**Clear 96-well microplate, flat-bottomed, single use**

**Who and why**
- For biology and diagnostics labs that keep 96 liquid samples apart, read them by light and throw the plate away.
- Filled by hand or robot, carried, stacked, sealed and read.

**Business**
- 500,000 a year.
- A cheap consumable: cost matters most after fit.
- We are a plastics firm with moulding, sheet forming, welding and printing in house. Toolmakers, resin and film suppliers, machine shops and contract sterilisers are within reach.

**Must fit**
- ANSI/SLAS 1 to 4:
  - footprint 127.76 x 85.48 mm, height 14.35 mm, both ±0.25
  - foot flange 2.41 ±0.38 mm high, ledge at least 1.27 mm
  - wells at 9 mm pitch, A1 centred 14.38 mm from the left edge and 11.24 mm from the back
  - well undersides at least 1 mm above the base
- Accessory lids made for bodies of 122.5 to 124.5 x 80.5 to 82.3 mm; their sides reach 6.5 mm down.
- Centrifuge carriers that hold the foot all round and are open below the wells.

**Targets**
- At least 300 µl to the brim; working fill 200 µl, one shot of a common tip.
- Clear, flat window at least 4 mm across under each sample.
- A stray drop between wells must not run into a sample. Adhesive film must seal every well.
- Plates stack, find their place when set down 0.8 mm off, and don't slide apart at 20° of tilt.
- Which way round must be plain by sight and touch.
- At most 50 g empty.

**Loads and environment**
- Spins at 800 x g, filled.
- Gripper: 20 N on the long sides, 8 mm above the base, jaws 10 mm wide or more.
- Pressing film on: 80 N by hand.
- 4 to 55 °C; water, buffers, culture media, ethanol wipes.
- Delivered sterile, never autoclaved.

---

**What the standard leaves open**

The standard fixes the outline, the height and the well grid. I am left with the wells' form, the way the plate stacks, and how a thin sheet carries 96 samples in a spin.

The spin is the largest load. The fill is 96 x 0.2 = 19 g. With a plate of about 45 g that makes 64 g, and at 800 x g it weighs 0.064 x 800 x 9.81 = 502 N. The carrier holds only the foot, so most of it must travel outward through the deck and down the sides.

**One piece or several**

Three layouts could work. A formed sheet has the cheapest tool, but drawing a well about 11 mm deep at 9 mm pitch stretches the sheet to some 3.7 times its area. A 1.5 mm sheet ends at 0.4 mm on average, and unevenly, just where light must pass. A moulded grid with a clear sheet welded on below gives good windows, but it has 96 joints a plate, 48 million a year, and each can leak. I choose a single injection moulding: deck, wells, skirt and foot together, with no joint at all. At a cycle of about 15 s, one cavity makes the year's plates in some 2,100 hours.

The material has to be clear, cheap and stable in size. Polypropylene is hazy and shrinks more. Polycarbonate is tougher but dearer, and nothing here needs its heat resistance. Medical polystyrene suits 55 °C, watery samples and sterilising by electron beam. Its strength is about 45 MPa, and it is brittle, so I keep stresses well below that.

**Stacking sets the depth of the wells**

I want the foot of one plate to drop round the deck of the next. A recess 1.4 mm deep inside the flange does this, and leaves 1.0 mm of material under the flange's 2.41 mm top. Its step lands on about 0.9 mm of the lower deck's edge. The rims stand 0.5 mm above the deck, and I want 0.5 mm of air over them, so the wells' undersides sit at 1.4 + 0.5 + 0.5 = 2.4 mm. With a 0.8 mm floor, 11.15 mm of depth remains.

The deck is 122.5 x 80.5 mm, the small end of what lids accept. That leaves room inside the flange for eight ramps, each 0.8 mm thick and at 55°. Their toes stand 1.08 mm outside the deck's edge, so they catch a plate set down 0.8 mm off. Once seated, the play is about 0.3 mm a side.

**The wells**

The bore is 6.7 mm at the top, drafted by 1.5°, and opens to 7.1 mm at the mouth. It holds 360 µl. A 6.1 mm bore would hold just under 300; at 7.2 mm, with the same 0.9 mm wall, neighbouring rims would touch. As drawn there is 0.5 mm between rims at the deck, so each well keeps its own ring. A drop on the deck meets a step, and film gets a flat land 0.65 mm wide round every mouth.

The floor is flat, with a 0.3 mm corner radius, which leaves a window 5.5 mm across. At 0.8 mm it is thinner than the 0.9 mm wall that feeds it, so from deck to wall to floor each section is thinner than the one before.

**Carrying the wells in a spin**

First I check a plain 1.5 mm deck held at its edges. The load is 502 N / 9,860 mm² = 0.051 MPa over a 79 mm span. The bending moment is about 26 N·mm per mm, and the stress 6 x 26 / 1.5² = 69 MPa. That breaks.

Wells that hang separately don't help, because the deck still bends between them. So I join neighbours with 172 webs, 1.2 mm thick at the deck and running down to the floors. The section between two wells is now a T, 11.45 mm deep, with a second moment of about 260 mm⁴ per 9 mm of width. The stress at the web's lower edge falls to 26 x 9 x 8.4 / 260 = 7.6 MPa, before local peaks.

The margin outside the wells has no webs. Spread round the 406 mm edge, the load is 1.24 N/mm. It is worst at the short ends, where the plain deck spans 5.2 mm from the wells' root radius to the middle of the skirt: 1.24 x 5.2 x 6 / 1.5² = 17 MPa. This is why the outer wells get a 1.6 mm radius under the deck on their outward sides. The other roots lie above the neutral axis, in compression, and a 0.25 mm bevel will do.

**Skirt, foot and the way round**

The skirt is an even 1.5 mm, with 1° of draft on both faces. If 10 mm of it, hung from the deck alone, takes the gripper's 20 N, the stress is 20 x 4.35 x 6 / (10 x 1.5²) = 23 MPa. A 1 mm skirt would see 52 MPa on the same sum.

The flange is 1 mm thick, with a ledge 2.2 mm wide on the long sides, 1.4 mm of it flat between the edge radii. A 21 mm length in the middle of each long side rises to 4.5 mm, an interruption that ANSI/SLAS 3 allows.

The wells are centred, so the plate also fits a nest turned by 180°. To show the right way, I cut the two corners at row H by 7 mm. Eye and finger both find them, and a lid with matching corners goes on only one way. The cuts stop at 4.5 mm, below the lid's edge at 14.35 - 6.5 = 7.85 mm.

**What the mould asks**

The tool parts at the foot of the flange and pulls straight. Polished pins in the upper half form the bores; the lower half forms the wells' outsides and the inside of the skirt. Upright faces have about 1° of draft or more, except the sides of the stacking ramps, which are only 1.4 mm high and have none. There are no undercuts. Each floor needs a vented pin beneath it, since air ends up there.

A gate in the middle would need a 4.6 mm pad where only 4.2 mm is free between four rims. I put the gates on the end margins, one at the left and two at the right, on pads level with the rims. Under each hangs a 7.5 mm post, cored so that no thick lump sinks. The left gate feeds about half of the 43 cm³. Through 3 mm in 0.32 s, that is a shear rate of about 25,000 /s. A single gate would double it, beyond the 40,000 /s or so that polystyrene takes.

Seventy-seven 3 mm ejector pins push on the deck's underside, one between every four wells, clear of the windows.

No part is bought or assembled. The order is mould, take out by robot, check for short fill, flash and warp, stack in fives, seal the bag and irradiate.

**Check against the brief**

- **Footprint, height, flange, ledge, well grid:** met as drawn. The ±0.25 mm is to be tested on first shots, since it allows the shrinkage to wander by only 0.2 % of the length.
- **Well undersides:** met, 2.4 mm above the base.
- **Centrifuge carriers:** the foot fits as drawn, a closed ring of the standard footprint; its strength is judged under the spin below.
- **Lids:** met as drawn, but with no margin: the body is 122.5 x 80.5 mm at the deck, the lower limit, and about 122.8 x 80.8 mm at 4.5 mm height. A plate moulded small falls below that limit and would wear its lid loosely, so before release the deck must grow by its moulding tolerance, still to be worked out, and the fit is to be tested on first shots.
- **Volume to the brim:** met, 360 µl.
- **Window:** met, 5.5 mm.
- **Stray drops and film:** the rims are there; both are to be tested. A gate that leaves a nib above its pad would lift the film, so the tool needs valve gates that shut flush.
- **Stacking:** met as drawn, with 1.08 mm of catch and 55° ramps against 20° of tilt.
- **Way round:** met by the cut corners.
- **Mass:** met. Wells 23, deck 10, skirt and flange 8, webs and the rest 2 cm³, times 1.04, is 45 g.
- **Spin at 800 x g:** not met with enough margin as drawn. I estimate peaks near 20 MPa at the webs' ends, and up to 33 MPa in the skirt's corners if the foot slides outward freely. That is a factor of only 45 / 33 = 1.4, too little for a brittle plate that would spill its samples in a centrifuge, so before release the skirt needs thicker corners, proved by spinning. How thick is still to be worked out, since a stiffer corner draws more of the load and a thick one sinks as it cools; the model lacks them. I rate the plate for 800 x g and no more, since 1,000 x g would bring the present corners to 33 x 1,000 / 800 = 41 MPa; faster spins need a pad under the wells.
- **Gripper:** met by the sum above, 23 MPa; a jaw at its hardest, 26 N, gives 30 MPa.
- **Film pressing, 80 N:** to be tested; I estimate 13 MPa on the middle rims, and 16 MPa if a hand presses with 100 N.
- **Temperature:** met by the resin, which keeps its shape to about 80 °C, against 55 °C in use.
- **Ethanol wipes and sterility:** to be tested, as polystyrene can craze under stress.
- **Yearly volume:** met with one cavity, if the 15 s cycle holds.
- **Cost:** not costed. One piece and no assembly is as far as the layout can take it.

The tool has two risks. Its steel between the wells narrows to about 0.7 mm beside the webs, and to less at the bevelled roots, and the bores shrink onto the upper pins, so first shots must show that the plate stays on the lower half. Whether such thin steel lasts is for the toolmaker to work out before the tool is cut.

design.py (build123d, millimetres) builds the pieces and their assembly, and ends with product, the parts list, where each made piece names the folder of its shop programs. Its other words: bodies: what moves as one, the first standing still; order: each copy with the way it comes from, and how far; carries: the load of its use; yearly: how many are made in a year; spec: the ratings, loads, sizes and flows of such a product; fills: oil, gas, sand, potting or vacuum in a vessel, not drawn; tolerances: datums, sizes and fits that matter, by piece.

FILE: design.py
"""Clear single-use 96-well microplate with flat bottoms, moulded in one piece."""

from math import radians, sqrt, tan

from build123d import *


MATERIAL = "PS medical"
WALL, FLANGE_T = 1.5, 1  # deck and skirt, flange
EDGE_R, ROOT_R = 0.4, 0.3  # outside edges, small inside corners
COVE_R = 0.8  # inside corner of deck and skirt
DRAFT = 1

# Base: ANSI/SLAS 1 (footprint), 2 (height) and 3 (short flange with interruptions)
LENGTH, WIDTH, HEIGHT = 127.76, 85.48, 14.35
CORNER_R = 2.5
FLANGE_H = 2.41
PAD_L = 21  # the interruption, a taller length of flange
SHELF_H = 4.5  # top of the interruptions, and foot of the cut corners

# Deck and skirt: the body that an SBS lid goes over
DECK_L, DECK_W = 122.5, 80.5
SKIRT_R, SKIRT_INNER_R = 2, 1.2  # upright corners, at the foot
KEY = 7  # cut corners at H1 and H12, which key a lid and tell where A1 is
RIM_H = 0.5
DECK_Z = HEIGHT - RIM_H
CEILING_Z = DECK_Z - WALL

# Stacking: the step inside the flange sits on the deck below, and eight ramps lead it there from 1 mm aside
RECESS_H, STACK_GAP = 1.4, 0.5  # depth, and room between the wells and the rims below
RAMP_T, RAMP_ANGLE, RAMP_X, RAMP_Y = 0.8, 55, 36, 22
RAMP_PLAY = 0.1  # at a ramp's root; the deck's round edge makes it 0.3 a side

# Wells: ANSI/SLAS 4, centred, so that A1 lies 14.38 and 11.24 from the edges
COLUMNS, ROWS, PITCH = 12, 8, 9
A1_X, A1_Y = -(COLUMNS - 1) * PITCH / 2, (ROWS - 1) * PITCH / 2
BORE_D, WELL_WALL, WELL_DRAFT = 6.7, 0.9, 1.5  # 360 microlitres to the brim
LEAD_H, LEAD_W = 0.5, 0.2  # lead-in at the mouth, which leaves a land of 0.65 for film
RIM_DRAFT = 5  # a rim narrows upward
WELL_Z = RECESS_H + RIM_H + STACK_GAP  # underside of the wells
FOOT_C = 0.3  # bevel round a well's bottom
FLOOR = 0.8  # thinner than the wall that feeds it
WELL_DEPTH = HEIGHT - WELL_Z - FLOOR
HAUNCH_R = 1.6  # where the outer wells hang on the deck's margin, which carries them all in a spin
ROOT_C = 0.25  # a bevel for a radius at the other roots, which are in compression
WEB_T = 1.2  # webs between neighbouring wells, from the deck down to the floors

GATE_X, GATE_Y = 56.6, 27
GATES = [(-GATE_X, 0), (GATE_X, -GATE_Y), (GATE_X, GATE_Y)]
MARK_D = 4.6  # a pad as high as the rims, on which a valve gate shuts flush
POST_D, POST_L = 4, 7.5
POST_BORE = 2  # cored from below against sink

# In use
WORKING_UL = 200  # microlitres a well
RCF = 800  # the most for a filled plate that stands on its flange in an SBS carrier
GRIP_Z = 8  # where fingers or jaws take the skirt


def lean(height, angle):
    """How far a drafted face moves sideways over a height."""
    return height * tan(radians(angle))


def skirt_plan(grow, corner_r, keyed):
    """The deck's outline, larger by grow all round, with or without its cut corners."""
    with BuildSketch(mode=Mode.PRIVATE) as plan:
        Rectangle(DECK_L + 2 * grow, DECK_W + 2 * grow)
        if keyed:
            chamfer(plan.vertices().group_by(Axis.Y)[0], KEY + grow * (2 - sqrt(2)))
        fillet(plan.vertices(), corner_r)
    return plan.sketch


def base_plan(length, corner_r, inset=0):
    """A length of the footprint, smaller by inset all round."""
    with BuildSketch(mode=Mode.PRIVATE) as plan:
        RectangleRounded(length - 2 * inset, WIDTH - 2 * inset, corner_r)
    return plan.sketch


def tier(plan, height, edge_r):
    """A drafted block on the base plane, with its top edge rounded."""
    with BuildPart(mode=Mode.PRIVATE) as block:
        extrude(plan, height, taper=DRAFT)
        fillet(block.edges().group_by(Axis.Z)[-1], edge_r)
    return block.part


def outside():
    """Skirt and deck, shelves under the cut corners, flange and interruptions, as one block."""
    with BuildPart(mode=Mode.PRIVATE) as block:
        grow = lean(DECK_Z, DRAFT)
        add(tier(skirt_plan(grow, SKIRT_R, keyed=True), DECK_Z, EDGE_R))
        add(tier(skirt_plan(grow, SKIRT_R, keyed=False), SHELF_H, EDGE_R))
        add(tier(base_plan(LENGTH, CORNER_R), FLANGE_H, EDGE_R))
        ledge = block.faces().filter_by(Plane.XY).sort_by(Axis.Z)[1]
        fillet(ledge.inner_wires()[0].edges(), EDGE_R)
        add(tier(base_plan(PAD_L, 2 * EDGE_R), SHELF_H, EDGE_R))
    return block.part


def hollow():
    """The room under the deck, open below, with the stacking recess at its foot."""
    with BuildPart(mode=Mode.PRIVATE) as room:
        grow = lean(DECK_Z, DRAFT) - WALL
        add(tier(skirt_plan(grow, SKIRT_INNER_R, keyed=True), CEILING_Z, COVE_R))
        add(tier(skirt_plan(grow, SKIRT_INNER_R, keyed=False), SHELF_H - FLANGE_T, ROOT_R))
        add(tier(base_plan(PAD_L, EDGE_R, FLANGE_T), SHELF_H - FLANGE_T, ROOT_R))
        add(tier(base_plan(LENGTH, CORNER_R - FLANGE_T, FLANGE_T), RECESS_H, ROOT_R))

        # Stacking ramps, two on each side
        for plane, deck, base, place in ((Plane.YZ, DECK_W, WIDTH, RAMP_X), (Plane.XZ, DECK_L, LENGTH, RAMP_Y)):
            root = deck / 2 + RAMP_PLAY
            toe = root + lean(RECESS_H, 90 - RAMP_ANGLE)
            with BuildSketch(plane.offset(place), plane.offset(-place)):
                Polygon((root, RECESS_H), (toe, 0), (base / 2, 0), (base / 2, RECESS_H), align=None)
                mirror(about=Plane.YZ)
            extrude(amount=RAMP_T / 2, both=True, mode=Mode.SUBTRACT)
    return room.part


def well_r(z):
    """A well's inside radius at height z."""
    return BORE_D / 2 - lean(HEIGHT - z, WELL_DRAFT)


def well_outside(blend, size):
    """A well as a solid: it widens up to the deck, blends into it, and its rim narrows again above."""
    foot, root = [(well_r(z) + WELL_WALL, z) for z in (WELL_Z, CEILING_Z)]
    collar = (root[0] + 1.1 * size, CEILING_Z)  # lies within the deck
    rim_r = BORE_D / 2 + WELL_WALL
    with BuildPart(mode=Mode.PRIVATE) as well:
        with BuildSketch(Plane.XZ) as half:
            Polygon((0, WELL_Z), foot, root, collar, (rim_r, DECK_Z),
                    (rim_r - lean(RIM_H, RIM_DRAFT), HEIGHT), (0, HEIGHT), align=None)
            chamfer(half.vertices().sort_by_distance(foot)[0], FOOT_C)
            blend(half.vertices().sort_by_distance(root)[0], size)
        revolve(axis=Axis.Z)
    return well.part


def well_inside():
    """The room in a well: a lead-in, a drafted bore and a flat floor."""
    foot, lead = [(well_r(z), z) for z in (WELL_Z + FLOOR, HEIGHT - LEAD_H)]
    with BuildPart(mode=Mode.PRIVATE) as well:
        with BuildSketch(Plane.XZ) as half:
            Polygon((0, WELL_Z + FLOOR), foot, lead, (BORE_D / 2 + LEAD_W, HEIGHT), (0, HEIGHT), align=None)
            fillet(half.vertices().sort_by_distance(foot)[0], ROOT_R)
        revolve(axis=Axis.Z)
    return well.part


def haunches():
    """The outward sides of the outer wells, with their large radius under the deck."""
    well = well_outside(fillet, HAUNCH_R)
    with BuildPart(mode=Mode.PRIVATE) as border:
        with GridLocations(PITCH, 2 * A1_Y, COLUMNS, 2):
            add(well)
        with GridLocations(-2 * A1_X, PITCH, 2, ROWS - 2):
            add(well)
        Box(-2 * A1_X, 2 * A1_Y, 3 * HEIGHT, mode=Mode.SUBTRACT)
    return border.part


def make_plate():
    with BuildPart() as plate:
        add(outside())
        add(hollow(), mode=Mode.SUBTRACT)

        # Gate pads and their posts
        slim, hang = lean(POST_L, DRAFT), (Align.CENTER, Align.CENTER, Align.MAX)
        with Locations(*GATES):
            with Locations((0, 0, HEIGHT)):
                Cone(MARK_D / 2, MARK_D / 2 - lean(RIM_H, RIM_DRAFT), RIM_H, align=hang)
            with Locations((0, 0, CEILING_Z)):
                Cone(POST_D / 2 - slim, POST_D / 2, POST_L, align=hang)
            with Locations((0, 0, HEIGHT - WALL)):
                Cone(POST_BORE / 2 + slim, POST_BORE / 2, POST_L + RIM_H, align=hang, mode=Mode.SUBTRACT)

        # Webs along the rows and the columns
        web_h = CEILING_Z - WELL_Z
        for plane, lines, wells in ((Plane.YZ, ROWS, COLUMNS), (Plane.XZ, COLUMNS, ROWS)):
            with BuildSketch(plane):
                with Locations((0, WELL_Z + web_h / 2)), GridLocations(PITCH, 0, lines, 1):
                    Trapezoid(WEB_T, web_h, 90 - DRAFT, rotation=180)
            extrude(amount=(wells - 1) * PITCH / 2, both=True)

        # Wells, whose walls stand above the deck as rims
        add(haunches())
        wall, room = well_outside(chamfer, ROOT_C), well_inside()
        with GridLocations(PITCH, PITCH, COLUMNS, ROWS):
            add(wall)
            add(room, mode=Mode.SUBTRACT)
    return plate.part


if __name__ == "__main__":
    assembly = Compound(children=[
        Location((0, 0, 0)) * make_plate(),  # Plate-1
    ])

# Places that are gripped or gauged
SIDE = [0, -DECK_W / 2 - lean(DECK_Z - GRIP_Z, DRAFT), GRIP_Z]
FLANGE_X, FLANGE_Y = (size / 2 - lean(FLANGE_H / 2, DRAFT) for size in (LENGTH, WIDTH))
A1_RIM = [A1_X, A1_Y + (BORE_D + LEAD_W + WELL_WALL) / 2, HEIGHT]

product = {
    "name": "96-well microplate",
    "yearly": 500000,
    "pieces": {"Plate": {"folder": "plate", "material": MATERIAL, "finish": "clear"}},
    "bodies": {"plate": ["Plate-1"]},
    "order": [{"put": ["Plate-1"]}],
    "fills": [{"in": "Plate-1", "of": "water", "litres": COLUMNS * ROWS * WORKING_UL / 1e6}],
    "carries": [{"on": ["Plate-1"], "newtons": 100}],  # a hand that presses sealing film on
    "tolerances": {"Plate": {  # ANSI/SLAS: from the resting plane, the left edge and the back edge
        "datums": [[0, (FLANGE_T - WIDTH) / 2, 0], [-FLANGE_X, 0, FLANGE_H / 2], [A1_X, FLANGE_Y, FLANGE_H / 2]],
        "features": [
            {"at": [FLANGE_X, 0, FLANGE_H / 2], "place": 0.25},
            {"at": [A1_X, -FLANGE_Y, FLANGE_H / 2], "place": 0.25},
            {"at": A1_RIM, "place": 0.25},
            *[{"at": [side * A1_X, side * A1_Y, GRIP_Z], "d": 2 * well_r(GRIP_Z), "position": 0.7} for side in (1, -1)],
            *[{"at": [side * A1_X, side * A1_Y, WELL_Z + FLOOR], "place": 0.2} for side in (1, -1)],
        ],
    }},
    "spec": {
        "size": [LENGTH, WIDTH, HEIGHT],
        "grams": 64,  # with the working fill; the plate alone weighs 45
        "mates": [["Plate-1", "SBS plate"], ["Plate-1", "SBS top"], ["Plate-1", "wells 96"], ["Plate-1", "pitch 9"]],
        "wetted": ["Plate-1"],
        "meets": ["water", "ethanol"],
        "range_c": [-20, 65],  # never autoclaved
        "rcf": RCF,
        "loads": [{"on": "Plate-1", "newtons": 26, "way": [0, 1, 0], "at": SIDE}],  # a gripper's jaw at its hardest
        "acts": [
            # The empty plate comes off a stack, with the same force as off the bench
            {"act": "lift", "mate": "bench", "from": 0, "to": 20, "grip": "Plate-1", "at": SIDE,
             "by": ["weight"], "curve": [[0, 0], [0.2, 0.44], [20, 0.44]], "source": "worked"},
            {"act": "plate grip", "mate": "gripper", "from": 0, "to": 0.3, "grip": "Plate-1", "at": SIDE,
             "by": ["padded jaws on the skirt"], "curve": [[0, 0], [0.3, 15]], "source": "usual"},
            {"act": "plate in nest", "mate": "SBS nest", "from": 0, "to": 5, "grip": "Plate-1", "at": SIDE,
             "by": ["the nest's spring on the flange"], "curve": [[0, -0.6], [2.6, -0.6], [3.6, 3], [4.8, 1.5], [5, 5]], "source": "usual"},
            {"act": "tip into well", "mate": "tip 200", "from": 0, "to": WELL_DEPTH, "hold": "Plate-1", "at": [A1_X, A1_Y, HEIGHT],
             "by": ["the well's floor"], "curve": [[0, 0], [WELL_DEPTH - 0.1, 0], [WELL_DEPTH, 1]], "source": "usual"},
            # The lid is lifted by its own sides; the place given is a rim that it rests on
            {"act": "plate lid", "mate": "SBS lid", "from": 0, "to": 6.5, "hold": "Plate-1", "at": A1_RIM,
             "by": ["the lid's weight"], "curve": [[0, 0.2], [6.5, 0.2]], "source": "usual"},
            {"act": "seal peel", "mate": "sealing film", "from": 0, "to": DECK_L, "hold": "Plate-1", "at": A1_RIM,
             "by": ["adhesive"], "curve": [[0, 0], [8, 12], [15, 8], [DECK_L - 8, 8], [DECK_L, 0]], "source": "usual"},
        ],
    },
}
